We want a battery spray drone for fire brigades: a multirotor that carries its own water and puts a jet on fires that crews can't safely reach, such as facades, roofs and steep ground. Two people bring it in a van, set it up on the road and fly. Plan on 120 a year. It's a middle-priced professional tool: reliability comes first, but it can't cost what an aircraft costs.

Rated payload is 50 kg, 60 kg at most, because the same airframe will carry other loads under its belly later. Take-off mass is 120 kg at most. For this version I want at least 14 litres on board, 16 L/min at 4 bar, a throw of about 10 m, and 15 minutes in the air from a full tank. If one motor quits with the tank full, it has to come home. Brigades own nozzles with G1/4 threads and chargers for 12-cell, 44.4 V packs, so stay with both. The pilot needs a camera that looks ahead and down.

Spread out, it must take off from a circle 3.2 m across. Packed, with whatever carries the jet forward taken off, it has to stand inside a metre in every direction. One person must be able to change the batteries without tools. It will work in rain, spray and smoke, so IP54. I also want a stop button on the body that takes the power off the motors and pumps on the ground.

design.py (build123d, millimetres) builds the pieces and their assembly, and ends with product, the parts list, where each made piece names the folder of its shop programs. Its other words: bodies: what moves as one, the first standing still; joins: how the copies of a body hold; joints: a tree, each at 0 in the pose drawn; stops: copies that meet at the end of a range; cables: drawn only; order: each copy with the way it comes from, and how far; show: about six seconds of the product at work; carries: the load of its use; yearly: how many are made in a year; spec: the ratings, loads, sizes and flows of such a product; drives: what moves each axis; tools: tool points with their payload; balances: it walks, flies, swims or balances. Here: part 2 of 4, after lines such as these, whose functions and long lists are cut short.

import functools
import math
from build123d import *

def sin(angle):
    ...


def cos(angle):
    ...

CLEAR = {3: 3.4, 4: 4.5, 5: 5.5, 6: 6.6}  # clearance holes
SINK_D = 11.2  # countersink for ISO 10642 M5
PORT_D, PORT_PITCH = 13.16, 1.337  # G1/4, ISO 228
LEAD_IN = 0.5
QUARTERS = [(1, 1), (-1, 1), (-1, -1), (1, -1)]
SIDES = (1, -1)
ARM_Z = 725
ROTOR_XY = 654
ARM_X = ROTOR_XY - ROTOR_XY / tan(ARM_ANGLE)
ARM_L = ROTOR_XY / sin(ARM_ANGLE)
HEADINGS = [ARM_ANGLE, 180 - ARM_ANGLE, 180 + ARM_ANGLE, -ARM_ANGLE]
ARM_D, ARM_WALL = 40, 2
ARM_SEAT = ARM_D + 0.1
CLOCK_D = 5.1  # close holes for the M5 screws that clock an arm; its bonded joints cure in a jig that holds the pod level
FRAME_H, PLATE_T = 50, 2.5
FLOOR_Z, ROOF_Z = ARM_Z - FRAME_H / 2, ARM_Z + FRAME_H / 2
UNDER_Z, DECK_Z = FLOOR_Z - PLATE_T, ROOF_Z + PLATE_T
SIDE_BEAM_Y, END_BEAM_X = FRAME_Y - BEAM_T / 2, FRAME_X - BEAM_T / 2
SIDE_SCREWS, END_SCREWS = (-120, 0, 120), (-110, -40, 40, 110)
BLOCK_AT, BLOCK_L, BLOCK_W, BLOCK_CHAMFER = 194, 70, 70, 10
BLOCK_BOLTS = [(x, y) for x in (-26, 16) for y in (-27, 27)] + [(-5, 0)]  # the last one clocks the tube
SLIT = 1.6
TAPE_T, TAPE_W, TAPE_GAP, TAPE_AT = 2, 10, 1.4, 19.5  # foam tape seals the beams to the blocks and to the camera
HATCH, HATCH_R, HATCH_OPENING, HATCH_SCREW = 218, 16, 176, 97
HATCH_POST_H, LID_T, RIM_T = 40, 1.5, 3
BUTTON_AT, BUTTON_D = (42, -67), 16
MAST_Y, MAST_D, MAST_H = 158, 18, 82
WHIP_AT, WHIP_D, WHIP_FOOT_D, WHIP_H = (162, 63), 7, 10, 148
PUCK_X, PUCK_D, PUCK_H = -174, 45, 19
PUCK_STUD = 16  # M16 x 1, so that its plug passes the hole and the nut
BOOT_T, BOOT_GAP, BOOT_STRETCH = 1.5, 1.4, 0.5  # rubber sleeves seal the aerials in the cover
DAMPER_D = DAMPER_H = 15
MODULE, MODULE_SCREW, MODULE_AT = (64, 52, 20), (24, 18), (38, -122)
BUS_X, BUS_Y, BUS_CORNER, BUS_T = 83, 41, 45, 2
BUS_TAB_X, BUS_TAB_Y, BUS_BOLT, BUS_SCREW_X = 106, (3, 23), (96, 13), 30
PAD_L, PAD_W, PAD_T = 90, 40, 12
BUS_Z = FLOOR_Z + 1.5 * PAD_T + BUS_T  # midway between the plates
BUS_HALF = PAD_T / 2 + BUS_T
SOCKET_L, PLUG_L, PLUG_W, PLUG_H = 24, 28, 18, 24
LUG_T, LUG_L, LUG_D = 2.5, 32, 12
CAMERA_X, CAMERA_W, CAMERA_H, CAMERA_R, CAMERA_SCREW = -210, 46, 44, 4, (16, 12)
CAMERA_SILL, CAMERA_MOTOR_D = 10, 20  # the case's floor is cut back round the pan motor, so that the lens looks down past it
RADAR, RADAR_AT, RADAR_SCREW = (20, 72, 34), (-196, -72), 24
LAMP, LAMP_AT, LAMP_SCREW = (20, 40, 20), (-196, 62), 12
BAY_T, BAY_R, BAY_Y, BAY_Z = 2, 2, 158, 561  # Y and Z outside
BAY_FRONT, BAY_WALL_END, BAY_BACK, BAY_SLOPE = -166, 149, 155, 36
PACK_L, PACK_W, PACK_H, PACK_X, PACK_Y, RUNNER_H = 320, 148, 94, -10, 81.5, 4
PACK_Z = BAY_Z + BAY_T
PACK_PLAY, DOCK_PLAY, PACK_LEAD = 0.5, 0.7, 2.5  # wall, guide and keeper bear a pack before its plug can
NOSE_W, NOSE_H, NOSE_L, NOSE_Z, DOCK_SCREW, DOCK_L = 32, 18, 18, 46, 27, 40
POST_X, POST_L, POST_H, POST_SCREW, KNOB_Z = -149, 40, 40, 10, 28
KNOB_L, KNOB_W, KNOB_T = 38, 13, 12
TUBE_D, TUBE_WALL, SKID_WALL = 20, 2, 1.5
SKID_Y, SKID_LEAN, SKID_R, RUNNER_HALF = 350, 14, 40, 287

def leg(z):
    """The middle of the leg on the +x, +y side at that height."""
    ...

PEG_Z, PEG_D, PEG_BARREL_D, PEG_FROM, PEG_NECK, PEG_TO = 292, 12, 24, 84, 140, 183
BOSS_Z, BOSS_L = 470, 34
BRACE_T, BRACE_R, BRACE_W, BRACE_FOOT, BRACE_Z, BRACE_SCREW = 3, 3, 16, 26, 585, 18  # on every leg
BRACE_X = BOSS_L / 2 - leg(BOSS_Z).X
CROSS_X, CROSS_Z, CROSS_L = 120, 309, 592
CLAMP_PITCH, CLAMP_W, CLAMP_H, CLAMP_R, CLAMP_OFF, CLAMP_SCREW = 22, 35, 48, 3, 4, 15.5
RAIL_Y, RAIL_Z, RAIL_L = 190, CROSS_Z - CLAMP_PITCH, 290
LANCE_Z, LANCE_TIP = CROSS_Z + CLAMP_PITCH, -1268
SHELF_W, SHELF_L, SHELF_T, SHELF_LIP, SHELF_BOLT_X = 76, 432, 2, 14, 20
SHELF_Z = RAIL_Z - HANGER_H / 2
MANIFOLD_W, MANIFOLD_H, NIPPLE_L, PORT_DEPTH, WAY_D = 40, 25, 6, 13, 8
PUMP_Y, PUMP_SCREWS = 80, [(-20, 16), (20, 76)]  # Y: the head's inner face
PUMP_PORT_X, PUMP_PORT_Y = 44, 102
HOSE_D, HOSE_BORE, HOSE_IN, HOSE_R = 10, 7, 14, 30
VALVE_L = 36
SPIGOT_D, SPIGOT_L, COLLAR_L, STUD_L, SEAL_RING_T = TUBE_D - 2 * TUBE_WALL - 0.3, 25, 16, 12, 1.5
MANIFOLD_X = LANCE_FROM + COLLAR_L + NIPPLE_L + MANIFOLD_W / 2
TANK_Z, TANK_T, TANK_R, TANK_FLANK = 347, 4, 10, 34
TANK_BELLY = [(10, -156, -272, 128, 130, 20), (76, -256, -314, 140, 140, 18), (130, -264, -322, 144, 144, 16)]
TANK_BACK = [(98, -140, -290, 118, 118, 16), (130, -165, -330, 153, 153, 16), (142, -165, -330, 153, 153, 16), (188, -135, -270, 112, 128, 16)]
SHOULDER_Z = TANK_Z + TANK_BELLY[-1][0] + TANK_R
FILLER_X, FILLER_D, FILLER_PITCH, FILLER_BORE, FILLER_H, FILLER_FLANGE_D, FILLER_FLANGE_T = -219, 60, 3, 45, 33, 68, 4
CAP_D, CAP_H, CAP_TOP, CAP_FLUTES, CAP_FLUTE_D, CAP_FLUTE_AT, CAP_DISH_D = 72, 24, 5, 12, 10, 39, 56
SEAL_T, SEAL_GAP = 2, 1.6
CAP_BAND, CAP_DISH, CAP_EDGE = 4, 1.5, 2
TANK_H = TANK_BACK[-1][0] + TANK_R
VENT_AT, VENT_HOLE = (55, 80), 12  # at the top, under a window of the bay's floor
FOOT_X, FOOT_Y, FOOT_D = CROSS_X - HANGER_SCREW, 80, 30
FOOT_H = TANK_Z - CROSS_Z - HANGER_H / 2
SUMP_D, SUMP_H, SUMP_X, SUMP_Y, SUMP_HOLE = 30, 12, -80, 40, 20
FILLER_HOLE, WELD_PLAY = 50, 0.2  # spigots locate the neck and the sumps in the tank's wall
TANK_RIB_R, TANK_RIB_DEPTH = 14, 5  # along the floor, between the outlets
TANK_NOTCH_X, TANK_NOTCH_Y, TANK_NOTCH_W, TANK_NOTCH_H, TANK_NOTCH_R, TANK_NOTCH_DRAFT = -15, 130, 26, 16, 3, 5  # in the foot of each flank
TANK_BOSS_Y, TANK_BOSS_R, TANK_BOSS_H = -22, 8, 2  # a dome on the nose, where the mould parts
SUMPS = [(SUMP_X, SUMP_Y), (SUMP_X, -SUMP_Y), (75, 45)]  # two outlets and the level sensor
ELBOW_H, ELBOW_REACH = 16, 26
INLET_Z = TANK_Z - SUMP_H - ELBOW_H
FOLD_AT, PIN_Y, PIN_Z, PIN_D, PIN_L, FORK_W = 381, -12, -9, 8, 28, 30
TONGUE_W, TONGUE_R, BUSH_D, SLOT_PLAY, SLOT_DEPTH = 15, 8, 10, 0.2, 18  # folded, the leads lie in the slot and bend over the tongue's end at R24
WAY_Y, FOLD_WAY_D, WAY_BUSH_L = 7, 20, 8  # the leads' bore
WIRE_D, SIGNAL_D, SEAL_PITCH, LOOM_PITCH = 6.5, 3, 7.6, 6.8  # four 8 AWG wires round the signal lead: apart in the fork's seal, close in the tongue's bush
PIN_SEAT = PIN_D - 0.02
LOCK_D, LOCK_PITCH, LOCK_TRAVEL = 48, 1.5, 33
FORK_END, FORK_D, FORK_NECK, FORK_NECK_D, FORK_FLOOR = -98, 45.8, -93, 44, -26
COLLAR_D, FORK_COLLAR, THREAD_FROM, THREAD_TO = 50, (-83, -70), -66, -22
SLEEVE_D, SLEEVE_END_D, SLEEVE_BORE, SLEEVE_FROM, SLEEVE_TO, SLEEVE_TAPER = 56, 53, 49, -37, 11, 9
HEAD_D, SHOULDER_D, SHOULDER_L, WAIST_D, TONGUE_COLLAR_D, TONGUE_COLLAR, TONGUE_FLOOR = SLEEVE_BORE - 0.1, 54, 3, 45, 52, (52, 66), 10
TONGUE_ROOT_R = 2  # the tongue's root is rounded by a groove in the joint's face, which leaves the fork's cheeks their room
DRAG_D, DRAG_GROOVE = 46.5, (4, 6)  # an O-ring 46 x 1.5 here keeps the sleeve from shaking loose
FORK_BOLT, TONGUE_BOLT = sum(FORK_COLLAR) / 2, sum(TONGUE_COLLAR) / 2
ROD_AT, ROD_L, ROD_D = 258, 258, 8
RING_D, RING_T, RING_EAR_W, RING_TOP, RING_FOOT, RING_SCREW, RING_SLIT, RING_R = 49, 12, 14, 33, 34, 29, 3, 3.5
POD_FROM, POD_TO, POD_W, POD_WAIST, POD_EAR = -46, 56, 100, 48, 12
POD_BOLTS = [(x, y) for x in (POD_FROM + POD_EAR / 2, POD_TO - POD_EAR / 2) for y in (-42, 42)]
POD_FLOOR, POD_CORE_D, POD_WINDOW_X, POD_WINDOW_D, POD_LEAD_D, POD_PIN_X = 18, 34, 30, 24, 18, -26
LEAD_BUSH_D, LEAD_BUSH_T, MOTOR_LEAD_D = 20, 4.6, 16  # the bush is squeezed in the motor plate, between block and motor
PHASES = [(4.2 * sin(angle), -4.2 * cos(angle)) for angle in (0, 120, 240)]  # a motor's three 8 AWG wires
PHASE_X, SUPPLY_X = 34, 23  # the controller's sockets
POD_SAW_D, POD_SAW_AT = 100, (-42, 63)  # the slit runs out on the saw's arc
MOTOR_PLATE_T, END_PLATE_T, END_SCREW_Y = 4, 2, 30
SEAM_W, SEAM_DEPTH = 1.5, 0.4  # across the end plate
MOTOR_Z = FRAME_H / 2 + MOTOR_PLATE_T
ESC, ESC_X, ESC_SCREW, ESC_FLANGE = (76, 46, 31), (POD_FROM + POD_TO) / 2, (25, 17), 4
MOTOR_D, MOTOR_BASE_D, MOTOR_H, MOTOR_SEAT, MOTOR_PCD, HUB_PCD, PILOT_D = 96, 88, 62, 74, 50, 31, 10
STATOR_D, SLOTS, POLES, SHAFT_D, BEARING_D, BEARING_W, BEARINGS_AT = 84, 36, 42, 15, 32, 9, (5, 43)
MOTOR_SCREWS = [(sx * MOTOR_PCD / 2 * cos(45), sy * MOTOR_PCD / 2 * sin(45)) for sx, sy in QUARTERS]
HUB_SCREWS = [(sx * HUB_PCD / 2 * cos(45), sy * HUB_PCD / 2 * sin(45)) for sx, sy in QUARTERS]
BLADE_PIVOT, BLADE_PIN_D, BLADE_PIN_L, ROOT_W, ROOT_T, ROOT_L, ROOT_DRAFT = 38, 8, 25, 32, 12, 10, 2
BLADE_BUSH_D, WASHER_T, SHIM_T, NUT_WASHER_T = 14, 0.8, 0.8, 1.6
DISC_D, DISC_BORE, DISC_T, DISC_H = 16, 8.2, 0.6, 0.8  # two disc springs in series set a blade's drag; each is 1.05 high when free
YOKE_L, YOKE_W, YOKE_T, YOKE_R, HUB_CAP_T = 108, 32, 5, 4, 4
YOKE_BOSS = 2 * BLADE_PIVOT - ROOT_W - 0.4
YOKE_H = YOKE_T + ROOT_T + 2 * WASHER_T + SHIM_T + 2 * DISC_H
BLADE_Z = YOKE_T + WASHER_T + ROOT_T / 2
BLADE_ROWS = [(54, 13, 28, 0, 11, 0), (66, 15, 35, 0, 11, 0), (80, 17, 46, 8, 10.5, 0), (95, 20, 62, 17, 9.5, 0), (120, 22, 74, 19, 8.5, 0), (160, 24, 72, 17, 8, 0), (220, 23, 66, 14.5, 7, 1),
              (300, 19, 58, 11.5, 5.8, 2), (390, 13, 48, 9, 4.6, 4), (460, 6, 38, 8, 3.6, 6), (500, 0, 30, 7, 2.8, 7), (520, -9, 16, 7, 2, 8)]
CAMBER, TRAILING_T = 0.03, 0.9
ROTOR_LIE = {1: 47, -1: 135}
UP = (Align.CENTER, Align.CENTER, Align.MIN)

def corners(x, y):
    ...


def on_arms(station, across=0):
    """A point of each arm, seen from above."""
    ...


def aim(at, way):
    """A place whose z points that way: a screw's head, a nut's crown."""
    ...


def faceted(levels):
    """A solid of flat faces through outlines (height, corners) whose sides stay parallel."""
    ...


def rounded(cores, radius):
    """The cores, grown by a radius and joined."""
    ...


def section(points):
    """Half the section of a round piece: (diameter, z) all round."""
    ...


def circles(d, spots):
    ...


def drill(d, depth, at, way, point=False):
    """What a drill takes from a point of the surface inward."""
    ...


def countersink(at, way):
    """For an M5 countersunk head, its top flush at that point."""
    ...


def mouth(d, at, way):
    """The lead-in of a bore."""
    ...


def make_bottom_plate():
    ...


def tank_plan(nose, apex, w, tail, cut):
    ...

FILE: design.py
def tank_notch(grown):
    """The mould's square core for a notch, on the tank's floor."""
    side, height = TANK_NOTCH_W + 2 * grown, TANK_NOTCH_H + grown
    with BuildPart(mode=Mode.PRIVATE) as core:
        with BuildSketch():
            RectangleRounded(side, side, TANK_NOTCH_R + 3 + grown)
        extrude(amount=height, taper=TANK_NOTCH_DRAFT)
        fillet(core.edges().group_by(Axis.Z)[-1], TANK_NOTCH_R + grown)
    return core.part


@functools.cache
def tank_body(radius):
    body = rounded([faceted([(z, tank_plan(*plan)) for z, *plan in rows]) for rows in (TANK_BELLY, TANK_BACK)], radius)
    wall, (parting, nose, *_) = TANK_R - radius, TANK_BELLY[-1]
    notch = tank_notch(wall)
    body -= [drill(2 * (TANK_RIB_R + wall), 600, (-300, 0, TANK_RIB_DEPTH - TANK_RIB_R), (1, 0, 0)), *[Pos(TANK_NOTCH_X, s * (TANK_NOTCH_Y + TANK_NOTCH_W / 2)) * notch for s in SIDES]]
    return body + Solid.make_sphere(TANK_BOSS_R - wall, Plane((nose - TANK_R - TANK_BOSS_H + TANK_BOSS_R, TANK_BOSS_Y, parting), x_dir=(1, 0, 0), z_dir=(0, 1, 0)))


def make_tank():
    """16 litres to the top of its neck; its floor lies on z = 0."""
    outside, inside = tank_body(TANK_R), tank_body(TANK_R - TANK_T)
    step = inside.edges().filter_by(Axis.Y).sort_by_distance((TANK_BACK[1][1] - TANK_R + TANK_T, 0, SHOULDER_Z - TANK_Z - TANK_T))[0]
    with BuildPart() as tank:
        add(outside)
        add(inside.fillet(TANK_T, [step]), mode=Mode.SUBTRACT)  # the even wall runs round the shoulder's step
        add(drill(FILLER_HOLE, 2 * TANK_T, (FILLER_X, 0, SHOULDER_Z - TANK_Z), (0, 0, -1)), mode=Mode.SUBTRACT)
        add(drill(VENT_HOLE, 2 * TANK_T, (*VENT_AT, TANK_H), (0, 0, -1)), mode=Mode.SUBTRACT)
        for x, y in SUMPS:
            add(drill(SUMP_HOLE, 2 * TANK_T, (x, y, 0), (0, 0, 1)), mode=Mode.SUBTRACT)
    return tank.part


FILLER_OUTLINE = [(FILLER_D - 4, FILLER_H), (FILLER_D, FILLER_H - 2), (FILLER_D, FILLER_FLANGE_T + 8), (FILLER_D - 4, FILLER_FLANGE_T + 8), (FILLER_D - 4, FILLER_FLANGE_T), (FILLER_FLANGE_D, FILLER_FLANGE_T), (FILLER_FLANGE_D, 0)]


def make_filler_neck():
    """Spin-welded to the tank's shoulder; M60 x 3."""
    with BuildPart() as neck:
        revolve(section([(FILLER_BORE, FILLER_H), *FILLER_OUTLINE, (FILLER_HOLE - WELD_PLAY, 0), (FILLER_HOLE - WELD_PLAY, -TANK_T), (FILLER_BORE, -TANK_T)]), Axis.Z)
    return neck.part


CAP_RELIEF_D, CAP_RELIEF_L = FILLER_D + 1, 5
CAP_FLOOR = CAP_H - CAP_TOP
CAP_FLUTE_SPOTS = [(CAP_FLUTE_AT * cos(360 * k / CAP_FLUTES), CAP_FLUTE_AT * sin(360 * k / CAP_FLUTES)) for k in range(CAP_FLUTES)]


def make_tank_cap():
    """M60 x 3, with its seal captive behind the thread."""
    inside = [(0, CAP_FLOOR), (CAP_RELIEF_D, CAP_FLOOR), (CAP_RELIEF_D, CAP_FLOOR - CAP_RELIEF_L), (FILLER_D, CAP_FLOOR - CAP_RELIEF_L), (FILLER_D, 0)]
    with BuildPart() as cap:
        revolve(section([*inside, (CAP_D, 0), (CAP_D, CAP_H - CAP_EDGE), (CAP_D - 2 * CAP_EDGE, CAP_H), (CAP_DISH_D, CAP_H), (CAP_DISH_D, CAP_H - CAP_DISH), (0, CAP_H - CAP_DISH)]), Axis.Z)
        with BuildSketch(Plane.XY.offset(CAP_BAND)):
            add(circles(CAP_FLUTE_D, CAP_FLUTE_SPOTS))
        extrude(amount=CAP_H, mode=Mode.SUBTRACT)
    return cap.part


def make_cap_seal():
    with BuildPart() as seal:
        with BuildSketch():
            Circle(FILLER_D / 2 + 0.3)
            Circle(FILLER_BORE / 2 - 1, mode=Mode.SUBTRACT)
        extrude(amount=SEAL_T)
    return seal.part


INSERT_D, INSERT_L = 7, 10
INSERT_HOLE = INSERT_L + 4


def make_tank_foot():
    """Welded under the tank; it stands on a tube clamp."""
    with BuildPart() as foot:
        Cylinder(FOOT_D / 2, FOOT_H, align=UP)
        add(drill(INSERT_D, INSERT_HOLE, (0, 0, 0), (0, 0, 1), point=True), mode=Mode.SUBTRACT)
    return foot.part


SUMP_OUTLINE = [(SUMP_D - 4, 0), (SUMP_D, 2), (SUMP_D, SUMP_H)]


def make_sump():
    """Spin-welded under the tank; G1/4."""
    with BuildPart() as sump:
        revolve(section([(PORT_D, 0), *SUMP_OUTLINE, (SUMP_HOLE - WELD_PLAY, SUMP_H), (SUMP_HOLE - WELD_PLAY, SUMP_H + TANK_T), (PORT_D, SUMP_H + TANK_T)]), Axis.Z)
    return sump.part


# ---------------------------------------------------------------- arm folds
FORK_OUTLINE = [(FORK_D - 1, FORK_END), (FORK_D, FORK_END + LEAD_IN), (FORK_D, FORK_NECK), (FORK_NECK_D, FORK_NECK), (FORK_NECK_D, FORK_COLLAR[0]), (FORK_D, FORK_COLLAR[0]),
                (FORK_D, THREAD_FROM), (LOCK_D, THREAD_FROM + 1.1), (LOCK_D, THREAD_TO - 1.1), (FORK_D, THREAD_TO), (FORK_D, -LEAD_IN), (FORK_D - 1, 0)]
TONGUE_STUB = PIN_Z - TONGUE_R
TONGUE_OUTLINE = [(HEAD_D - 1, 0), (HEAD_D, LEAD_IN), (HEAD_D, SLEEVE_TO), (SHOULDER_D, SLEEVE_TO), (SHOULDER_D, SLEEVE_TO + SHOULDER_L), (WAIST_D, SLEEVE_TO + SHOULDER_L),
                  (WAIST_D, TONGUE_COLLAR[0]), (TONGUE_COLLAR_D, TONGUE_COLLAR[0]), (TONGUE_COLLAR_D, TONGUE_COLLAR[1] - LEAD_IN), (TONGUE_COLLAR_D - 1, TONGUE_COLLAR[1])]
TONGUE_ROOT = [Vector(s * (TONGUE_W / 2 + TONGUE_ROOT_R), y) for s in SIDES for y in (-SHOULDER_D / 2, PIN_Y + TONGUE_R + TONGUE_ROOT_R)[::s]]
SLEEVE_OUTLINE = [(SLEEVE_END_D, SLEEVE_FROM), (SLEEVE_D, SLEEVE_FROM + SLEEVE_TAPER), (SLEEVE_D, SLEEVE_TO - SLEEVE_TAPER), (SLEEVE_END_D, SLEEVE_TO)]


def cross_hole(d, z):
    """For upright screws through a collar and the arm's tube."""
    return drill(d, SHOULDER_D, (0, SHOULDER_D / 2, z), (0, -1, 0))


def make_fold_fork():
    """The fixed half; M48 x 1.5 for the sleeve."""
    with BuildPart() as fork:
        revolve(section([(0, FORK_FLOOR), (ARM_SEAT, FORK_FLOOR), (ARM_SEAT, FORK_END + LEAD_IN), (ARM_SEAT + 1, FORK_END), *FORK_OUTLINE, (0, 0)]), Axis.Z)
        with BuildSketch():
            with Locations(*[(s * (FORK_W / 2 + 10), 0) for s in SIDES]):
                Rectangle(20, COLLAR_D)
            with Locations((0, WAY_Y)):
                Rectangle(TONGUE_W + SLOT_PLAY, COLLAR_D, align=(Align.CENTER, Align.MAX))
        extrude(amount=-SLOT_DEPTH, mode=Mode.SUBTRACT)
        with BuildSketch(Plane.YZ):  # the tongue's face swings round this, and stops on the flat
            with Locations((PIN_Y, 0)):
                Rectangle(20, -THREAD_TO, align=Align.MAX)
            with Locations((PIN_Y, PIN_Z)):
                Circle(-PIN_Z, mode=Mode.SUBTRACT)
                Rectangle(-PIN_Z, 20, align=Align.MAX, mode=Mode.SUBTRACT)
        extrude(amount=COLLAR_D / 2, both=True, mode=Mode.SUBTRACT)
        add(drill(FOLD_WAY_D, 1 - FORK_FLOOR, (0, WAY_Y, 0), (0, 0, -1)), mode=Mode.SUBTRACT)
        add(drill(PIN_SEAT, FORK_W, (FORK_W / 2, PIN_Y, PIN_Z), (-1, 0, 0)), mode=Mode.SUBTRACT)
        add(cross_hole(CLOCK_D, FORK_BOLT), mode=Mode.SUBTRACT)
    return fork.part


def make_fold_tongue():
    """The half that swings down with the arm. Thrust presses its face on the fork's, above the pin."""
    end = TONGUE_COLLAR[1]
    with BuildPart() as tongue:
        revolve(section([(0, 0), *TONGUE_OUTLINE, (ARM_SEAT + 1, end), (ARM_SEAT, end - LEAD_IN), (ARM_SEAT, TONGUE_FLOOR), (0, TONGUE_FLOOR)]), Axis.Z)
        revolve(section([(d, z) for d, ends in ((DRAG_D, DRAG_GROOVE), (HEAD_D, DRAG_GROOVE[::-1])) for z in ends]), Axis.Z, mode=Mode.SUBTRACT)
        with BuildSketch(Plane.YZ):
            with Locations((PIN_Y, PIN_Z)):
                Circle(TONGUE_R)
                Rectangle(2 * TONGUE_R, -PIN_Z, align=(Align.CENTER, Align.MIN))
                Circle(BUSH_D / 2, mode=Mode.SUBTRACT)
        extrude(amount=TONGUE_W / 2, both=True)
        for a, b in zip(TONGUE_ROOT, TONGUE_ROOT[1:]):
            add(drill(2 * TONGUE_ROOT_R, (b - a).length, a, b - a), mode=Mode.SUBTRACT)
        with Locations(*TONGUE_ROOT[1:-1]):
            Sphere(TONGUE_ROOT_R, mode=Mode.SUBTRACT)
        add(drill(FOLD_WAY_D, TONGUE_FLOOR + 1, (0, WAY_Y, 0), (0, 0, 1)), mode=Mode.SUBTRACT)
        add(cross_hole(5, TONGUE_BOLT), mode=Mode.SUBTRACT)  # M5 from each side; the screws end in the tube's wall, and leave its bore free for the sliding leads
    return tongue.part


def make_lock_sleeve():
    """Knurled. It runs out over the joint and tightens on the tongue's shoulder; hard anodised inside too, it galls neither there nor on the fork's thread."""
    with BuildPart() as sleeve:
        revolve(section([(LOCK_D, SLEEVE_FROM), *SLEEVE_OUTLINE, (SLEEVE_BORE + 1, SLEEVE_TO), (SLEEVE_BORE, SLEEVE_TO - LEAD_IN), (SLEEVE_BORE, THREAD_TO), (LOCK_D, THREAD_TO)]), Axis.Z)
    return sleeve.part


STOP_BORE = FORK_D + 0.1
STOP_OUTLINE = [(COLLAR_D, FORK_COLLAR[0]), (COLLAR_D, FORK_COLLAR[1])]


def make_sleeve_stop():
    """Goes on behind the sleeve, and keeps it on its thread."""
    with BuildPart() as collar:
        revolve(section([(STOP_BORE, FORK_COLLAR[0]), *STOP_OUTLINE, (STOP_BORE + 1, FORK_COLLAR[1]), (STOP_BORE, FORK_COLLAR[1] - LEAD_IN)]), Axis.Z)
        add(cross_hole(CLEAR[5], FORK_BOLT), mode=Mode.SUBTRACT)
    return collar.part


def ring_outline():
    with BuildSketch() as plan:
        Circle(RING_D / 2)
        with Locations((0, (RING_TOP - RING_FOOT) / 2)):
            RectangleRounded(RING_EAR_W, RING_TOP + RING_FOOT, 1.5)
        fillet([v for v in plan.vertices() if abs(math.hypot(v.X, v.Y) - RING_D / 2) < 0.01 and abs(v.Y) > 1], RING_R)
    return plan.sketch


def make_aerial_clamp():
    """A slit ring on the arm, with y up; the rod hangs from its foot."""
    outline = ring_outline()
    with BuildPart() as ring:
        with BuildSketch():
            add(outline)
            Circle(ARM_SEAT / 2, mode=Mode.SUBTRACT)
            Rectangle(RING_SLIT, RING_TOP, align=(Align.CENTER, Align.MIN), mode=Mode.SUBTRACT)
        extrude(amount=RING_T / 2, both=True)
        add(drill(3, RING_EAR_W, (RING_EAR_W / 2, RING_SCREW, 0), (-1, 0, 0)), mode=Mode.SUBTRACT)  # M3 in the far ear
        add(drill(CLEAR[3], RING_EAR_W / 2, (RING_EAR_W / 2, RING_SCREW, 0), (-1, 0, 0)), mode=Mode.SUBTRACT)
        add(drill(6, RING_FOOT, (0, -RING_FOOT, 0), (0, 1, 0)), mode=Mode.SUBTRACT)  # M6
    return ring.part


# ---------------------------------------------------------------- pods
ESC_HOLES = [(ESC_X + t * ESC_SCREW[0], s * POD_WAIST / 2, -s * t * ESC_SCREW[1]) for s in SIDES for t in SIDES]
ESC_TAP = 10
END_HOLES = [(POD_TO, s * END_SCREW_Y, 0) for s in SIDES]


def make_pod_block():
    """Clamps the arm's end between the motor plates, with a controller in each side."""
    with BuildPart() as block:
        with BuildSketch():
            with Locations((ESC_X, 0)):
                Rectangle(POD_TO - POD_FROM, POD_W)
            with Locations(*[(ESC_X, s * POD_W / 2) for s in SIDES]):
                Rectangle(POD_TO - POD_FROM - 2 * POD_EAR, POD_W - POD_WAIST, mode=Mode.SUBTRACT)
            add(circles(CLEAR[5], POD_BOLTS), mode=Mode.SUBTRACT)
            add(circles(POD_LEAD_D, [(POD_WINDOW_X, 0)]), mode=Mode.SUBTRACT)
        extrude(amount=FRAME_H / 2, both=True)
        add(drill(ARM_SEAT, POD_FLOOR - POD_FROM, (POD_FROM, 0, 0), (1, 0, 0)), mode=Mode.SUBTRACT)
        add(mouth(ARM_SEAT, (POD_FROM, 0, 0), (1, 0, 0)), mode=Mode.SUBTRACT)
        add(drill(POD_CORE_D, POD_TO - POD_FROM, (POD_FROM, 0, 0), (1, 0, 0)), mode=Mode.SUBTRACT)
        add(drill(POD_WINDOW_D, POD_W, (POD_WINDOW_X, POD_W / 2, 0), (0, -1, 0)), mode=Mode.SUBTRACT)
        with Locations(POD_SAW_AT):
            Cylinder(POD_SAW_D / 2, SLIT, mode=Mode.SUBTRACT)
        top = (POD_PIN_X, 0, FRAME_H / 2)
        add([drill(5, FRAME_H, top, (0, 0, -1)), drill(CLEAR[5], FRAME_H / 2, top, (0, 0, -1)), countersink(top, (0, 0, -1))], mode=Mode.SUBTRACT)  # M5 in the lower wall
        for x, y, z in ESC_HOLES:
            add(drill(3, ESC_TAP, (x, y, z), (0, -y, 0), point=True), mode=Mode.SUBTRACT)  # M3
        for at in END_HOLES:
            add(drill(4, POD_EAR, at, (-1, 0, 0)), mode=Mode.SUBTRACT)  # M4
    return block.part


def make_motor_plate():
    with BuildPart() as plate:
        with BuildSketch():
            with Locations((ESC_X, 0)):
                RectangleRounded(POD_TO - POD_FROM, POD_W, 3)
            add(circles(CLEAR[5], [*POD_BOLTS, *MOTOR_SCREWS, (POD_PIN_X, 0)]), mode=Mode.SUBTRACT)
            add(circles(LEAD_BUSH_D, [(POD_WINDOW_X, 0)]), mode=Mode.SUBTRACT)
            Circle(12, mode=Mode.SUBTRACT)  # room for the shaft's end
            with Locations(*[(0, s * 35) for s in SIDES]):
                SlotOverall(40, 12, mode=Mode.SUBTRACT)  # the motor's air cools the controllers
        extrude(amount=MOTOR_PLATE_T)
        for x, y in MOTOR_SCREWS:
            add(countersink((x, y, 0), (0, 0, 1)), mode=Mode.SUBTRACT)
    return plate.part


def make_pod_end_plate():
    with BuildPart() as plate:
        with BuildSketch():
            RectangleRounded(POD_W, 2 * MOTOR_Z, 3)
            add(circles(CLEAR[4], [(s * END_SCREW_Y, 0) for s in SIDES]), mode=Mode.SUBTRACT)
        extrude(amount=END_PLATE_T)
        with Locations((0, 0, END_PLATE_T)):
            Box(POD_W, SEAM_W, 2 * SEAM_DEPTH, mode=Mode.SUBTRACT)
    return plate.part


# ---------------------------------------------------------------- propellers
BLADE_PIN_BORE = BLADE_PIN_D + 0.03
BLADE_PINS = [(s * BLADE_PIVOT, 0) for s in SIDES]


def make_propeller_yoke():
    """The flats of its boss stop the blades, folded either way."""
    with BuildPart() as yoke:
        with BuildSketch():
            SlotOverall(YOKE_L, YOKE_W)
        extrude(amount=YOKE_T)
        with BuildSketch():
            RectangleRounded(YOKE_BOSS, YOKE_W, YOKE_R)
        extrude(amount=YOKE_H)
        with BuildSketch():
            add(circles(BLADE_PIN_BORE, BLADE_PINS))
            add(circles(CLEAR[4], HUB_SCREWS))
            Circle(PILOT_D / 2)
        extrude(amount=YOKE_H, mode=Mode.SUBTRACT)
    return yoke.part


def make_propeller_cap():
    with BuildPart() as cap:
        with BuildSketch():
            SlotOverall(YOKE_L, YOKE_W)
            add(circles(BLADE_PIN_BORE, BLADE_PINS), mode=Mode.SUBTRACT)
            add(circles(CLEAR[4], HUB_SCREWS), mode=Mode.SUBTRACT)
            Circle(PILOT_D / 2, mode=Mode.SUBTRACT)
        extrude(amount=HUB_CAP_T)
    return cap.part


def blade_point(row, hand, u, side=0):
    """A point of a blade's section: u runs from the leading edge to the trailing one, side is 1 on the back and -1 on the face."""
    radius, lead, chord, twist, thickness, rise = row
    half = 1.3 * math.sqrt(u) * (1 - u) * (thickness - TRAILING_T / 3) + TRAILING_T / 2 * u
    y, z = lead - u * chord, 4 * CAMBER * chord * u * (1 - u) * min(twist / 15, 1) + side * half
    return Vector(radius - BLADE_PIVOT, hand * (y * cos(twist) - z * sin(twist)), rise + y * sin(twist) + z * cos(twist))


def aerofoil(row, hand):
    steps = [1, 0.8, 0.6, 0.4, 0.22, 0.09, 0.02]
    points = [*(blade_point(row, hand, u, 1) for u in steps), blade_point(row, hand, 0), *(blade_point(row, hand, u, -1) for u in steps[::-1])]
    return Face(Wire([Edge.make_spline(points), Edge.make_line(points[-1], points[0])]))


def blade(hand):
    """Along +x from its pivot; hand 1 turns against the clock, seen from above. It pulls 6.2 kN at 4000 rpm, and flutters only near 6000."""
    with BuildPart() as wing:
        with BuildSketch():
            with Locations((ROOT_L / 2, 0)):
                SlotCenterToCenter(ROOT_L, ROOT_W)
        extrude(amount=ROOT_T / 2, both=True, taper=ROOT_DRAFT)
        loft([aerofoil(row, hand) for row in BLADE_ROWS])
        Hole(BLADE_BUSH_D / 2)
    return wing.part


def make_blade_ccw():
    return blade(1)


def make_blade_cw():
    return blade(-1)


# ---------------------------------------------------------------- standard parts
def hexagon(flats):
    return Face(Wire.make_polygon([(flats / 2 / cos(30) * cos(a), flats / 2 / cos(30) * sin(a)) for a in range(0, 360, 60)]))


def screw(d, length, head, key, top):
    with BuildPart() as part:
        revolve(section([(0, -length), (0.8 * d, -length), (d, 0.1 * d - length), *head, (0, top)]), Axis.Z)
        extrude(Pos(0, 0, top) * hexagon(key), amount=-0.35 * d, mode=Mode.SUBTRACT)
    return part.part


def cap_screw(d, length):
    """ISO 4762"""
    head, key = {3: (5.5, 2.5), 4: (7, 3), 5: (8.5, 4), 6: (10, 5)}[d]
    return screw(d, length, [(d, 0), (head, 0), (head, 0.9 * d), (0.9 * head, d)], key, d)


def button_screw(d, length):
    """ISO 7380"""
    head, k, key = 1.9 * d, 0.55 * d, {3: 2, 4: 2.5, 5: 3}[d]
    return screw(d, length, [(d, 0), (head, 0), (head, 0.15 * k), (0.9 * head, 0.4 * k), (0.42 * head, k)], key, k)


def sunk_screw(length):
    """ISO 10642, M5"""
    return screw(5, length, [(5, (5 - SINK_D) / 2), (SINK_D, 0)], 3, 0)


def nut(d, flats, height, crown=0):
    with BuildPart() as part:
        extrude(hexagon(flats), amount=height)
        if crown:
            Cylinder(0.47 * flats, crown, align=UP)
        Hole(d / 2)
    return part.part


def lock_nut(d):
    """ISO 10511"""
    return nut(d, *{4: (7, 3.2, 5), 5: (8, 4.7, 6.2), 6: (10, 5.2, 7)}[d])


def ring(bore, outside, z0, z1):
    with BuildPart() as part:
        revolve(section([(bore, z0), (outside, z0), (outside, z1), (bore, z1)]), Axis.Z)
    return part.part


def turned(points):
    with BuildPart() as part:
        revolve(section(points), Axis.Z)
    return part.part


def o_ring(bore, cord):
    with BuildPart() as part:
        Torus((bore + cord) / 2, cord / 2)
    return part.part


def make_clinch_stud():
    """M5 x 15, from the sheet's far face; its flush head isn't drawn"""
    return turned([(0, 0), (5, 0), (5, 14.4), (3.8, 15), (0, 15)])


def dowel(d, length):
    """ISO 2338 and ISO 8734"""
    return turned([(0, 0), (0.8 * d, 0), (d, 0.1 * d), (d, length - 0.1 * d), (0.8 * d, length), (0, length)])


def make_blade_pin():
    """ISO 7379, 8 x 25, M6; the shoulder ends on z = 0."""
    top = BLADE_PIN_L + 5.5
    with BuildPart() as pin:
        revolve(section([(0, -11), (5, -11), (6, -10.4), (6, -2.6), (4.6, -2.6), (4.6, 0), (BLADE_PIN_D, 0), (BLADE_PIN_D, BLADE_PIN_L), (13, BLADE_PIN_L), (13, top - 0.5), (12, top), (0, top)]), Axis.Z)
        extrude(Pos(0, 0, top) * hexagon(4), amount=-3.3, mode=Mode.SUBTRACT)
    return pin.part


def make_blade_spring():
    """DIN 2093 B 16, at its working height; its outer edge stands on z = 0."""
    return turned([(DISC_D, 0), (DISC_D, DISC_T), (DISC_BORE, DISC_H), (DISC_BORE, DISC_H - DISC_T)])


def lead_seal(d, length, holes):
    """A rubber insert with a hole (diameter, places) for each lead."""
    with BuildPart() as seal:
        with BuildSketch():
            Circle(d / 2)
            for size, spots in holes:
                add(circles(size, spots), mode=Mode.SUBTRACT)
        extrude(amount=length)
    return seal.part


def make_fold_seal():
    """Bonded in the fork: it anchors the leads, and shuts the frame off from the arm."""
    return lead_seal(FOLD_WAY_D - 0.1, WAY_BUSH_L, [(WIRE_D, corners(SEAL_PITCH / 2, SEAL_PITCH / 2)), (SIGNAL_D, [(0, 0)])])


def make_fold_cable_bush():
    """Both its mouths are rounded."""
    with BuildPart() as bush:
        add(ring(FOLD_WAY_D - 2.2, FOLD_WAY_D - 0.2, 0, WAY_BUSH_L))
        fillet(bush.edges().filter_by(GeomType.CIRCLE).sort_by(SortBy.RADIUS)[:2], 0.8)
    return bush.part


def seal_strip(*size):
    with BuildPart() as strip:
        Box(*size)
    return strip.part


def camera_outline(grown=0):
    """The camera's case from the front, on z = 0."""
    with BuildSketch(mode=Mode.PRIVATE) as plan:
        Rectangle(CAMERA_W + 2 * grown, CAMERA_H + grown, align=(Align.CENTER, Align.MIN))
        fillet(plan.vertices().group_by(Axis.Y)[-1], CAMERA_R + grown)
    return plan.sketch


def make_camera_seal():
    """Foam tape over the camera's case, in the front beam's window."""
    band = Plane.YZ * (camera_outline(TAPE_T) - camera_outline())
    with BuildPart() as seal:
        extrude(band, amount=TAPE_W / 2, both=True)
    return seal.part


def make_hatch_post():
    with BuildPart() as post:
        extrude(hexagon(7), amount=HATCH_POST_H)
        add([drill(4, 10, (0, 0, 0), (0, 0, 1)), drill(4, 10, (0, 0, HATCH_POST_H), (0, 0, -1))], mode=Mode.SUBTRACT)
    return post.part


def make_tube_plug():
    """Its thin ribs are larger than the bore, and bend back in it."""
    bore = TUBE_D - 2 * TUBE_WALL
    sleeve = bore - 2.4
    ribs = [point for z in (-10, -7.5, -5, -2.5) for point in ((sleeve, z), (bore + 0.4, z + 0.4), (bore + 0.4, z + 0.9), (sleeve, z + 0.9))]
    return turned([(0, 1.5), (sleeve - 2.4, 1.5), (sleeve - 2.4, -11), (sleeve, -11), *ribs, (sleeve, 0), (TUBE_D, 0), (TUBE_D, 2), (TUBE_D - 2, 3), (0, 3)])


# ---------------------------------------------------------------- bought units
STUB_FROM = BLOCK_AT - BLOCK_L / 2


def carbon_tube(start, end, holes, lead=None):
    """Along x, at its stations, with upright bolt holes and one underneath for an aerial's lead."""
    with BuildPart() as pipe:
        with BuildSketch(Plane.YZ.offset(start)):
            Circle(ARM_D / 2)
            Circle(ARM_D / 2 - ARM_WALL, mode=Mode.SUBTRACT)
        extrude(amount=end - start)
        for x in holes:
            add(drill(CLOCK_D, ARM_D, (x, 0, -ARM_D / 2), (0, 0, 1)), mode=Mode.SUBTRACT)
        if lead:
            add(drill(CLEAR[5], ARM_D / 2, (lead, 0, -ARM_D / 2), (0, 0, 1)), mode=Mode.SUBTRACT)
    return pipe.part


def make_root_tube():
    return carbon_tube(STUB_FROM, FOLD_AT + FORK_FLOOR, [BLOCK_AT + BLOCK_BOLTS[-1][0], FOLD_AT + FORK_BOLT], ROD_AT)


def make_arm_tube():
    return carbon_tube(FOLD_AT + TONGUE_FLOOR, ARM_L + POD_FLOOR, [FOLD_AT + TONGUE_BOLT, ARM_L + POD_PIN_X])

def make_motor_base():
    lower, upper = BEARINGS_AT
    with BuildPart() as base:
        revolve(section([(BEARING_D, 0), (MOTOR_BASE_D - 4, 0), (MOTOR_BASE_D, 2), (MOTOR_BASE_D, 9), (40, 9), (40, upper + BEARING_W), (BEARING_D, upper + BEARING_W), (BEARING_D, upper), (28, upper), (28, lower + BEARING_W), (BEARING_D, lower + BEARING_W)]), Axis.Z)
        with BuildSketch():
            add(circles(5, MOTOR_SCREWS))
            with PolarLocations(36, 10, start_angle=45, angular_range=300):
                Circle(5)
            add(circles(MOTOR_LEAD_D, [(POD_WINDOW_X, 0)]))
        extrude(amount=9, mode=Mode.SUBTRACT)
        with Locations((0, 0, 9)), PolarLocations(MOTOR_BASE_D / 2, 12, start_angle=15):
            Box(16, 12, 10, mode=Mode.SUBTRACT)  # air inlets
    return base.part


def make_motor_stator():
    with BuildPart() as stator:
        with BuildSketch(Plane.XY.offset(17)):
            Circle(STATOR_D / 2)
            with PolarLocations(STATOR_D / 2, SLOTS):
                Rectangle(26, 1.8, mode=Mode.SUBTRACT)
            Circle(20, mode=Mode.SUBTRACT)
        extrude(amount=30)
        for z in (12, 47):  # the windings' ends
            revolve(section([(56, z), (80, z), (80, z + 5), (56, z + 5)]), Axis.Z)
    return stator.part


def make_motor_bearing():
    """6002-2RS"""
    return turned([(SHAFT_D + 0.06, 0), (20, 0), (20, 0.5), (27, 0.5), (27, 0), (BEARING_D, 0), (BEARING_D, BEARING_W), (27, BEARING_W), (27, BEARING_W - 0.5), (20, BEARING_W - 0.5), (20, BEARING_W), (SHAFT_D + 0.06, BEARING_W)])


def make_motor_bell():
    """With its magnets, its shaft and the circlip under the lower bearing."""
    low, high = BEARINGS_AT[0] - 0.05, BEARINGS_AT[1] + BEARING_W + 0.05
    with BuildPart() as bell:
        revolve(section([(0, 1), (SHAFT_D, 1), (SHAFT_D, low - 1), (19, low - 1), (19, low), (SHAFT_D, low), (SHAFT_D, high), (19, high), (19, 56), (91, 56), (91, 10), (MOTOR_D - 2, 10), (MOTOR_D, 11),
                         (MOTOR_D, 51), (MOTOR_D - 2, 52), (MOTOR_D, 53), (MOTOR_D, MOTOR_H - 4), (MOTOR_D - 8, MOTOR_H - 1), (52, MOTOR_H), (44, MOTOR_H + 4), (44, MOTOR_SEAT), (PILOT_D - 0.05, MOTOR_SEAT), (PILOT_D - 0.05, MOTOR_SEAT + 3), (PILOT_D - 1, MOTOR_SEAT + 3.5), (0, MOTOR_SEAT + 3.5)]), Axis.Z)
        with Locations((0, 0, 32)), PolarLocations(STATOR_D / 2 + 2.3, POLES):
            Box(3.4, 5, 30)
        with BuildSketch(Plane.XY.offset(54)):
            with PolarLocations(35, 8, start_angle=22.5):
                SlotOverall(20, 12, rotation=90)
        extrude(amount=10, mode=Mode.SUBTRACT)
        for x, y in HUB_SCREWS:
            add(drill(4, 13, (x, y, MOTOR_SEAT), (0, 0, -1)), mode=Mode.SUBTRACT)
    return bell.part


def make_speed_controller():
    """Potted, its back on z = 0, with bullet sockets there for the supply, plus on the -y side, and the phases."""
    length, width, height = ESC
    with BuildPart() as esc:
        with BuildSketch():
            RectangleRounded(length, width, 3)
        extrude(amount=height)
        with Locations((0, 0, height)), GridLocations(0, 6, 1, 7):
            Box(length, 3.5, 16, mode=Mode.SUBTRACT)
        for t in SIDES:
            x, y = t * ESC_SCREW[0], t * ESC_SCREW[1]
            add([drill(CLEAR[3], height, (x, y, 0), (0, 0, 1)), drill(7.5, height, (x, y, ESC_FLANGE), (0, 0, 1))], mode=Mode.SUBTRACT)
        for x, y in [*[(PHASE_X + x, -y) for x, y in PHASES], *[(SUPPLY_X, t * LOOM_PITCH / 2) for t in SIDES]]:
            add(drill(6, 12, (x - ESC_X, y, 0), (0, 0, 1)), mode=Mode.SUBTRACT)
    return esc.part


def box_unit(size, d, holes, depth=8, fins=0):
    """A case that stands on z = 0, with tapped holes underneath."""
    length, width, height = size
    with BuildPart() as case:
        with BuildSketch():
            RectangleRounded(length, width, 4)
        extrude(amount=height)
        chamfer(case.edges().group_by(Axis.Z)[-1], 1.5)
        if fins:
            with Locations((0, 0, height)), GridLocations(0, 5, 1, fins):
                Box(length - 16, 2.5, 6, mode=Mode.SUBTRACT)
        for x, y in holes:
            add(drill(d, depth, (x, y, 0), (0, 0, 1)), mode=Mode.SUBTRACT)
    return case.part


MODULE_HOLES = [(t * MODULE_SCREW[0], t * MODULE_SCREW[1]) for t in SIDES]
RADAR_HOLES, LAMP_HOLES = [(0, s * RADAR_SCREW) for s in SIDES], [(0, s * LAMP_SCREW) for s in SIDES]
CAMERA_HOLES = [(CAMERA_SCREW[0], s * CAMERA_SCREW[1]) for s in SIDES]
CAMERA_AXIS = ARM_Z - FLOOR_Z


def make_lamp():
    case = box_unit(LAMP, 3, LAMP_HOLES)
    with BuildPart() as lamp:
        add(case)
        for s in SIDES:
            add(drill(13, 2, (-LAMP[0] / 2, s * 8, LAMP[2] / 2), (1, 0, 0)), mode=Mode.SUBTRACT)  # two lenses
    return lamp.part


def make_camera_case():
    front = Plane.YZ.offset(-15) * camera_outline()
    with BuildPart() as case:
        extrude(front, amount=38)
        with BuildSketch(Plane.YZ.offset(-15)):
            with Locations((0, CAMERA_H / 2 + 2)):
                RectangleRounded(CAMERA_W - 4, CAMERA_H - 8, 2)
        extrude(amount=35, mode=Mode.SUBTRACT)
        with BuildSketch():
            with Locations((-15, 0)):
                Rectangle(CAMERA_SILL, CAMERA_W - 4, align=(Align.MIN, Align.CENTER))
            Circle(CAMERA_MOTOR_D / 2, mode=Mode.SUBTRACT)
        extrude(amount=CAMERA_AXIS, mode=Mode.SUBTRACT)
        add([drill(12.1, 4, (0, 0, 6), (0, 0, -1)), drill(16, 1.1, (0, 0, 3.1), (0, 0, -1))], mode=Mode.SUBTRACT)  # the pan motor's seat
        for x, y in CAMERA_HOLES:
            add(drill(3, 5.5, (x, y, 0), (0, 0, 1)), mode=Mode.SUBTRACT)
    return case.part


def make_camera_yoke():
    with BuildPart() as yoke:
        revolve(section([(0, 2.05), (15.6, 2.05), (15.6, 3.05), (12, 3.05), (12, 6.1), (0, 6.1)]), Axis.Z)
        with BuildSketch(Plane.XZ):
            with Locations((0, CAMERA_AXIS)):
                Circle(7)
                Rectangle(14, CAMERA_AXIS - 6.1, align=(Align.CENTER, Align.MAX))
                Circle(2.05, mode=Mode.SUBTRACT)
        extrude(amount=15, both=True)
        with Locations((0, 0, 9)):
            Box(20, 22.2, 30, align=UP, mode=Mode.SUBTRACT)
    return yoke.part


def make_camera_head():
    with BuildPart() as head:
        Cylinder(13, 22, rotation=(90, 0, 0))
        Cylinder(2, 30, rotation=(90, 0, 0))
        add(drill(13, 14.2, (0, 0, 0), (-1, 0, 0)))
        add(drill(9, 1, (-14.2, 0, 0), (1, 0, 0)), mode=Mode.SUBTRACT)
    return head.part


AERIAL_STUD_L = 9


def aerial(outline, stud=6):
    """Stands on z = 0 on a hollow stud that its lead leaves by. The MMCX plug on a coaxial lead is 3.6 across, and passes an M6 nut."""
    return turned([(0, -AERIAL_STUD_L), (stud - 1, -AERIAL_STUD_L), (stud, 0.5 - AERIAL_STUD_L), (stud, 0), *outline, (0, outline[-1][1])])


def make_mast():
    return aerial([(MAST_D, 0), (MAST_D, MAST_H - 2), (MAST_D - 4, MAST_H)])


def make_whip():
    return aerial([(WHIP_FOOT_D, 0), (WHIP_FOOT_D, 24), (WHIP_D - 2, 34), (WHIP_D, 42), (WHIP_D, WHIP_H - 2), (WHIP_D - 3, WHIP_H)])


def make_puck():
    return aerial([(PUCK_D, 0), (PUCK_D, PUCK_H - 2), (PUCK_D - 6, PUCK_H)], PUCK_STUD)


def make_rod_aerial():
    return aerial([(12, 0), (12, 8), (ROD_D, 14), (ROD_D, ROD_L - 36), (14, ROD_L - 34), (14, ROD_L - 24), (20, ROD_L - 22), (20, ROD_L - 16), (9, ROD_L - 12), (6, ROD_L)])


def boot(d, height):
    """Stretched over an aerial, and squeezed by the cover."""
    return ring(d - BOOT_STRETCH, d + 2 * BOOT_T, 0, height)


def make_damper():
    return turned([(0, 5), (4, 5), (4, 0), (DAMPER_D, 0), (DAMPER_D, 1.5), (DAMPER_D - 2, DAMPER_H / 2), (DAMPER_D, DAMPER_H - 1.5), (DAMPER_D, DAMPER_H), (4, DAMPER_H), (4, DAMPER_H - 5), (0, DAMPER_H - 5)])


def make_stop_button():
    return turned([(0, -22), (13, -22), (13, -12), (BUTTON_D, -12), (BUTTON_D, 0), (20, 0), (20, 9), (18, 10), (14, 10), (14, 8), (13, 8), (13, 12), (0, 12.5)])


def make_arm_socket():
    """Along x from the bus plates' edge; a tab lies on each plate. The chamfer keys it."""
    with BuildPart() as socket:
        with BuildSketch(Plane.YZ):
            RectangleRounded(PLUG_W, PLUG_H, 3)
        extrude(amount=SOCKET_L)
        with BuildSketch(Plane.YZ.offset(SOCKET_L)) as recess:
            Rectangle(PLUG_W - 4, PLUG_H - 4)
            chamfer(recess.vertices().group_by(Axis.Y)[0], 3)
        extrude(amount=-14, mode=Mode.SUBTRACT)
        with Locations(*[(-5, 0, s * (BUS_HALF + 1)) for s in SIDES]):
            Box(10, 10, 2)
    return socket.part


def make_arm_plug():
    with BuildPart() as plug:
        with BuildSketch(Plane.YZ):
            RectangleRounded(PLUG_W, PLUG_H, 3)
        extrude(amount=PLUG_L)
        with BuildSketch(Plane.YZ) as nose:
            Rectangle(PLUG_W - 4 + 0.04, PLUG_H - 4)  # its sprung contacts grip
            chamfer(nose.vertices().group_by(Axis.Y)[0], 3)
        extrude(amount=-13)
    return plug.part


def make_lug():
    with BuildPart() as lug:
        with BuildSketch():
            with Locations((7, 0)):
                SlotOverall(28, 14)
            Circle(CLEAR[6] / 2, mode=Mode.SUBTRACT)
        extrude(amount=LUG_T)
        add(drill(LUG_D, LUG_L - 13, (13, 0, LUG_D / 2 + 0.2), (1, 0, 0)))
    return lug.part


TERMINAL_T, TERMINAL_L = 0.8, 24


def terminal(barrel):
    """A ring terminal M6, its barrel along x."""
    with BuildPart() as eye:
        with BuildSketch():
            Circle(6)
            Rectangle(10, 4, align=(Align.MIN, Align.CENTER))
            Circle(3.2, mode=Mode.SUBTRACT)
        extrude(amount=TERMINAL_T)
        add(drill(barrel, TERMINAL_L - 9, (9, 0, barrel / 2 + 0.2), (1, 0, 0)))
    return eye.part


def keyed(width, height):
    """The section of a pack's plug: its upper corners are cut off, so it goes in one way only."""
    with BuildSketch(mode=Mode.PRIVATE) as plan:
        Rectangle(width, height)
        chamfer(plan.vertices().group_by(Axis.Y)[-1], 5)
        fillet(plan.vertices().group_by(Axis.Y)[0], 3)
    return plan.sketch


def make_pack():
    """On two runners, with a grip and a power button in front and a keyed plug behind."""
    outlines = [RectangleRounded(NOSE_W + 8, NOSE_H + 8, 3), keyed(NOSE_W, NOSE_H)]
    with BuildPart() as pack:
        with BuildSketch(Plane.YZ):
            with Locations((0, (PACK_H + RUNNER_H) / 2)):
                RectangleRounded(PACK_W, PACK_H - RUNNER_H, 3)
        extrude(amount=PACK_L / 2, both=True)
        chamfer(pack.faces().sort_by(Axis.X)[-1].edges(), PACK_LEAD)
        with Locations(*[(0, s * 40, RUNNER_H) for s in SIDES]):
            Box(PACK_L - 4 * PACK_LEAD, 10, 2 * RUNNER_H)
        with BuildSketch(Plane.YZ.offset(-PACK_L / 2)):
            with Locations((0, 50)):
                RectangleRounded(PACK_W - 36, 66, 6)
        extrude(amount=2, mode=Mode.SUBTRACT)
        with BuildSketch(Plane.YZ.offset(-PACK_L / 2)):
            with Locations((0, 62)):
                SlotOverall(84, 22)
        extrude(amount=16, mode=Mode.SUBTRACT)
        add(drill(12, 2, (0.5 - PACK_L / 2, 0, 32), (1, 0, 0)))
        for outline, length in zip(outlines, (BAY_BACK - BAY_T - PACK_X - PACK_L / 2, NOSE_L)):
            extrude(Plane.YZ.offset(PACK_L / 2) * Pos(0, NOSE_Z) * outline, amount=length)
        chamfer(pack.faces().sort_by(Axis.X)[-1].edges(), 1.5)
    return pack.part


def make_dock():
    recess = Plane.YZ * keyed(NOSE_W + 2 * DOCK_PLAY, NOSE_H + 2 * DOCK_PLAY)
    with BuildPart() as dock:
        with BuildSketch(Plane.YZ):
            RectangleRounded(2 * DOCK_SCREW + 14, NOSE_H + 14, 4)
        extrude(amount=DOCK_L)
        extrude(recess, amount=NOSE_L - 4, mode=Mode.SUBTRACT)
        for s in SIDES:
            add(drill(4, 11, (0, s * DOCK_SCREW, 0), (1, 0, 0)), mode=Mode.SUBTRACT)
    return dock.part


KNOB_STUD, KNOB_FLANGE = 16, 1


def make_knob_stud():
    """Screwed into the post for good; the knob turns under its head."""
    with BuildPart() as stud:
        revolve(section([(0, -KNOB_FLANGE - KNOB_STUD), (5, -KNOB_FLANGE - KNOB_STUD), (6, 0.5 - KNOB_FLANGE - KNOB_STUD), (6, -KNOB_FLANGE), (KNOB_W, -KNOB_FLANGE), (KNOB_W, 0), (7, 0),
                         (7, KNOB_T - 3), (10, KNOB_T - 3), (10, KNOB_T), (0, KNOB_T)]), Axis.Z)
        extrude(Pos(0, 0, KNOB_T) * hexagon(4), amount=-2.5, mode=Mode.SUBTRACT)
    return stud.part


def make_knob():
    """A wing that lies across both packs; a quarter turn stands it upright between them. Its sprung detent isn't drawn"""
    with BuildPart() as knob:
        with BuildSketch():
            SlotOverall(KNOB_L, KNOB_W)
        extrude(amount=KNOB_T)
        chamfer(knob.edges().group_by(Axis.Z)[-1], 1)
        add([drill(7.1, KNOB_T, (0, 0, 0), (0, 0, 1)), drill(10.2, 3.05, (0, 0, KNOB_T), (0, 0, -1))], mode=Mode.SUBTRACT)
    return knob.part


def pump(hand):
    """Along y from its head's inner face, on z = 0; push-in ports, the inlet in front and the outlet behind."""
    y, low, high = hand * (PUMP_PORT_Y - PUMP_Y), INLET_Z - SHELF_Z, LANCE_Z - SHELF_Z
    with BuildPart() as unit:
        with BuildSketch(Plane.XZ):
            with Locations((0, 35)):
                RectangleRounded(60, 70, 4)
        extrude(amount=-hand * 32)
        add(drill(54, 92, (0, 0, 31), (0, hand, 0)))
        with Locations((0, hand * PUMP_SCREWS[1][1], 0)):
            Box(56, 16, 14, align=UP)
        for s, z in zip(SIDES, (high, low)):
            face = ((s * PUMP_PORT_X, y, z), (-s, 0, 0))
            add(drill(18, 18, *face))
            add([drill(HOSE_D, HOSE_IN, *face), drill(HOSE_BORE, PUMP_PORT_X + 5, *face)], mode=Mode.SUBTRACT)
        add(drill(HOSE_BORE - 1, high - low, (0, y, low), (0, 0, 1)), mode=Mode.SUBTRACT)
        for x, back in PUMP_SCREWS:
            add(drill(5, 11, (x, hand * back, 0), (0, 0, 1)), mode=Mode.SUBTRACT)
    return unit.part


def fitting(outline, bore=0):
    """On a G1/4 stud that points to -z."""
    with BuildPart() as part:
        revolve(section([(0, -STUD_L), (PORT_D - 1.6, -STUD_L), (PORT_D, 0.8 - STUD_L), (PORT_D, 0), *outline, (0, outline[-1][1])]), Axis.Z)
        extrude(hexagon(17), amount=6)
        if bore:
            Hole(bore / 2)
    return part.part


def make_nipple():
    return fitting([(PORT_D, NIPPLE_L + STUD_L - 0.8), (PORT_D - 1.6, NIPPLE_L + STUD_L)], WAY_D)


def make_check_valve():
    body = fitting([(16, 0), (16, VALVE_L - 3), (13, VALVE_L - 3), (13, VALVE_L)], 7)
    with BuildPart() as valve:
        add(body)
        add(drill(HOSE_D, HOSE_IN, (0, 0, VALVE_L), (0, 0, -1)), mode=Mode.SUBTRACT)
    return valve.part


def make_outlet_elbow():
    """With a strainer finger that stands in the tank."""
    body, reach = fitting([(16, 0), (16, ELBOW_H + 6), (12, ELBOW_H + 8)]), -SUMP_H - 22
    with BuildPart() as elbow:
        add(body)
        add([drill(15, ELBOW_REACH, (0, 0, ELBOW_H), (1, 0, 0)), drill(10, -reach, (0, 0, 0), (0, 0, -1))])
        add([drill(7, ELBOW_H + 3 - reach, (0, 0, reach + 1), (0, 0, 1)), drill(7, ELBOW_REACH, (0, 0, ELBOW_H), (1, 0, 0)), drill(HOSE_D, HOSE_IN, (ELBOW_REACH, 0, ELBOW_H), (-1, 0, 0))], mode=Mode.SUBTRACT)
        with Locations((0, 0, reach + 11)), PolarLocations(0, 3, angular_range=180):
            Box(12, 1.5, 15, mode=Mode.SUBTRACT)
    return elbow.part


def make_breather():
    """Pushed into the tank's top; a ball in its stem shuts it when liquid rises there, and isn't drawn"""
    grip = VENT_HOLE + 0.6
    return turned([(6, 3), (18, 3), (20, 0), (grip, 0), (grip, -TANK_T - 0.3), (VENT_HOLE + 3, -TANK_T - 0.3), (VENT_HOLE - 1, -TANK_T - 4), (VENT_HOLE - 1, -12), (6, -12)])


def make_sensor():
    return fitting([(15, 0), (15, 18), (8, 22)])


SUCTION = (-SUMP_X - PUMP_PORT_X + HOSE_IN, PUMP_PORT_Y - SUMP_Y - ELBOW_REACH + HOSE_IN)
DELIVERY = (MANIFOLD_X - PUMP_PORT_X + HOSE_IN, PUMP_PORT_Y - MANIFOLD_W / 2 - VALVE_L + HOSE_IN)


def hose(along_x, along_y):
    """It turns a corner, so that it has the give to be drawn out of either port."""
    with BuildPart() as pipe:
        with BuildLine():
            FilletPolyline((along_x, 0), (0, 0), (0, along_y), radius=HOSE_R)
        with BuildSketch(Plane.YZ.offset(along_x)):
            Circle(HOSE_D / 2)
            Circle(HOSE_BORE / 2, mode=Mode.SUBTRACT)
        sweep()
    return pipe.part


def hose_length(legs):
    return round(sum(legs) - HOSE_R * (2 - math.pi / 2))


# ---------------------------------------------------------------- places
AIRFRAME = Rot(0, 0, 90)  # as it stands, the lance points to -y
FLIP = Rot(180, 0, 0)
ALONG = Location(Plane.YZ)  # a piece's z along the arm, its y up
TURNS = [Rot(0, 0, 0), Rot(0, 0, 180)]
ARMS = [Pos(sx * ARM_X, 0, ARM_Z) * Rot(0, 0, heading) for (sx, sy), heading in zip(QUARTERS, HEADINGS)]
FOLDS = [arm * Pos(FOLD_AT, 0, 0) * ALONG for arm in ARMS]
BLOCKS = [arm * Pos(BLOCK_AT, 0, 0) for arm in ARMS]
RINGS = [arm * Pos(ROD_AT, 0, 0) * ALONG for arm in ARMS]
PODS = [arm * Pos(ARM_L, 0, 0) for arm in ARMS]
POD_FACES = [pod * flip * Pos(0, 0, FRAME_H / 2) for pod in PODS for flip in (Pos(), FLIP)]
MOTORS = [face * Pos(0, 0, MOTOR_PLATE_T) for face in POD_FACES]
ESCS = [pod * Pos(ESC_X, s * POD_WAIST / 2, 0) * Rot(-90 * s, 0, 0) for pod in PODS for s in SIDES]
POD_ENDS = [pod * Pos(POD_TO, 0, 0) * ALONG for pod in PODS]
SOCKETS = [arm * Pos(BUS_CORNER, 0, BUS_Z - ARM_Z) for arm in ARMS]
LUG_BOLTS = [Pos(BUS_BOLT[0], s * BUS_BOLT[1], BUS_Z + s * (PAD_T + BUS_T) / 2) for s in SIDES]

# Rotors, upper and lower of each arm in turn: quarter, side, and 1 where it turns against the clock
ROTORS = [(sx, sy, up, -sx * sy * up) for sx, sy in QUARTERS for up in SIDES]
ROTOR_PLANES = [Pos(sx * ROTOR_XY, sy * ROTOR_XY, ARM_Z + up * (MOTOR_Z + MOTOR_SEAT + BLADE_Z)) * Rot(0, 0, ROTOR_LIE[hand]) for sx, sy, up, hand in ROTORS]
HUBS = [plane * Rot(90 - 90 * up, 0, 0) * Pos(0, 0, -BLADE_Z) for plane, (_, _, up, _) in zip(ROTOR_PLANES, ROTORS)]
BLADES = {hand: [plane * turn * Pos(BLADE_PIVOT, 0, 0) for plane, rotor in zip(ROTOR_PLANES, ROTORS) if rotor[3] == hand for turn in TURNS] for hand in SIDES}

LEG_PEGS = [Pos(0, sy * leg(PEG_Z).Y, PEG_Z) * Rot(0, 0, 90 - 90 * sx) * ALONG for sx, sy in QUARTERS]
SKIDS = [turn * Pos(0, -SKID_Y, TUBE_D / 2) * Rot(90 - SKID_LEAN, 0, 0) for turn in TURNS[::-1]]
# On each side the front leg's comes first, then the rear leg's
LEG_BOSSES = [aim((end * BRACE_X, s * leg(BOSS_Z).Y, BOSS_Z), (-end, 0, 0)) for s in SIDES for end in SIDES]
BRACES = [Location(Plane((end * BRACE_X, s * BAY_Y, BRACE_Z), x_dir=(-end, 0, 0), z_dir=(0, -s, 0))) for s in SIDES for end in SIDES]
BRACE_STUDS = [place * Pos(-BRACE_SCREW, 0, BAY_T) * FLIP for place in BRACES]
CROSS_TUBES = [Pos(s * CROSS_X, 0, CROSS_Z) * Rot(0, 0, 90) for s in SIDES]
RAILS = [Pos(0, s * RAIL_Y, RAIL_Z) for s in SIDES]
CLAMPS = [Pos(sx * CROSS_X, sy * RAIL_Y, CROSS_Z - CLAMP_PITCH / 2) * Rot(0, 0, 90 - 90 * sx) for sx, sy in QUARTERS] + [Pos(-s * CROSS_X, 0, LANCE_Z - CLAMP_PITCH / 2) * FLIP for s in SIDES]
TUBE_ENDS = [pipe * turn * Pos(length / 2, 0, 0) * ALONG for pipes, length in ((CROSS_TUBES, CROSS_L), (RAILS, RAIL_L)) for pipe in pipes for turn in TURNS]
HANGERS = [Pos(sx * CROSS_X, sy * FOOT_Y, CROSS_Z) * Rot(0, 0, 90 + 90 * sx) for sx, sy in QUARTERS] + [Pos(sx * SHELF_BOLT_X, sy * RAIL_Y, RAIL_Z) * Rot(0, 0, 90 * sy) for sx, sy in QUARTERS]
TERMINALS = [place * Pos(0, 0, BUS_T / 2 + LUG_T) * Rot(0, 0, 90 * s) for place, s in zip(LUG_BOLTS, SIDES)]
FEET = corners(FOOT_X, FOOT_Y)
KNOB_AT = (PACK_X - PACK_L / 2, 0, PACK_Z + KNOB_Z)
KNOB = Location(Plane(KNOB_AT, x_dir=(0, 1, 0), z_dir=(-1, 0, 0)))


def above(spots, z):
    return [Pos(x, y, z) for x, y in spots]


def below(spots, z):
    return [Pos(x, y, z) * FLIP for x, y in spots]


def on(places, *spots):
    """Each spot on each place."""
    return [place * spot for place in places for spot in spots]


def copies(places, piece):
    return [AIRFRAME * place * piece for place in places]


BLOCK_SPOTS = [spot for spots in zip(*[on_arms(BLOCK_AT + x, y) for x, y in BLOCK_BOLTS]) for spot in spots]
END_SPOTS = [(s * END_BEAM_X, y) for s in SIDES for y in END_SCREWS]
BUS_SPOTS = [(s * BUS_SCREW_X, 0) for s in SIDES]
HATCH_SPOTS = corners(HATCH_SCREW, HATCH_SCREW)

if __name__ == "__main__":
    assembly = Compound(children=[
        AIRFRAME * Pos(0, 0, UNDER_Z) * make_bottom_plate(),  # Bottom plate-1
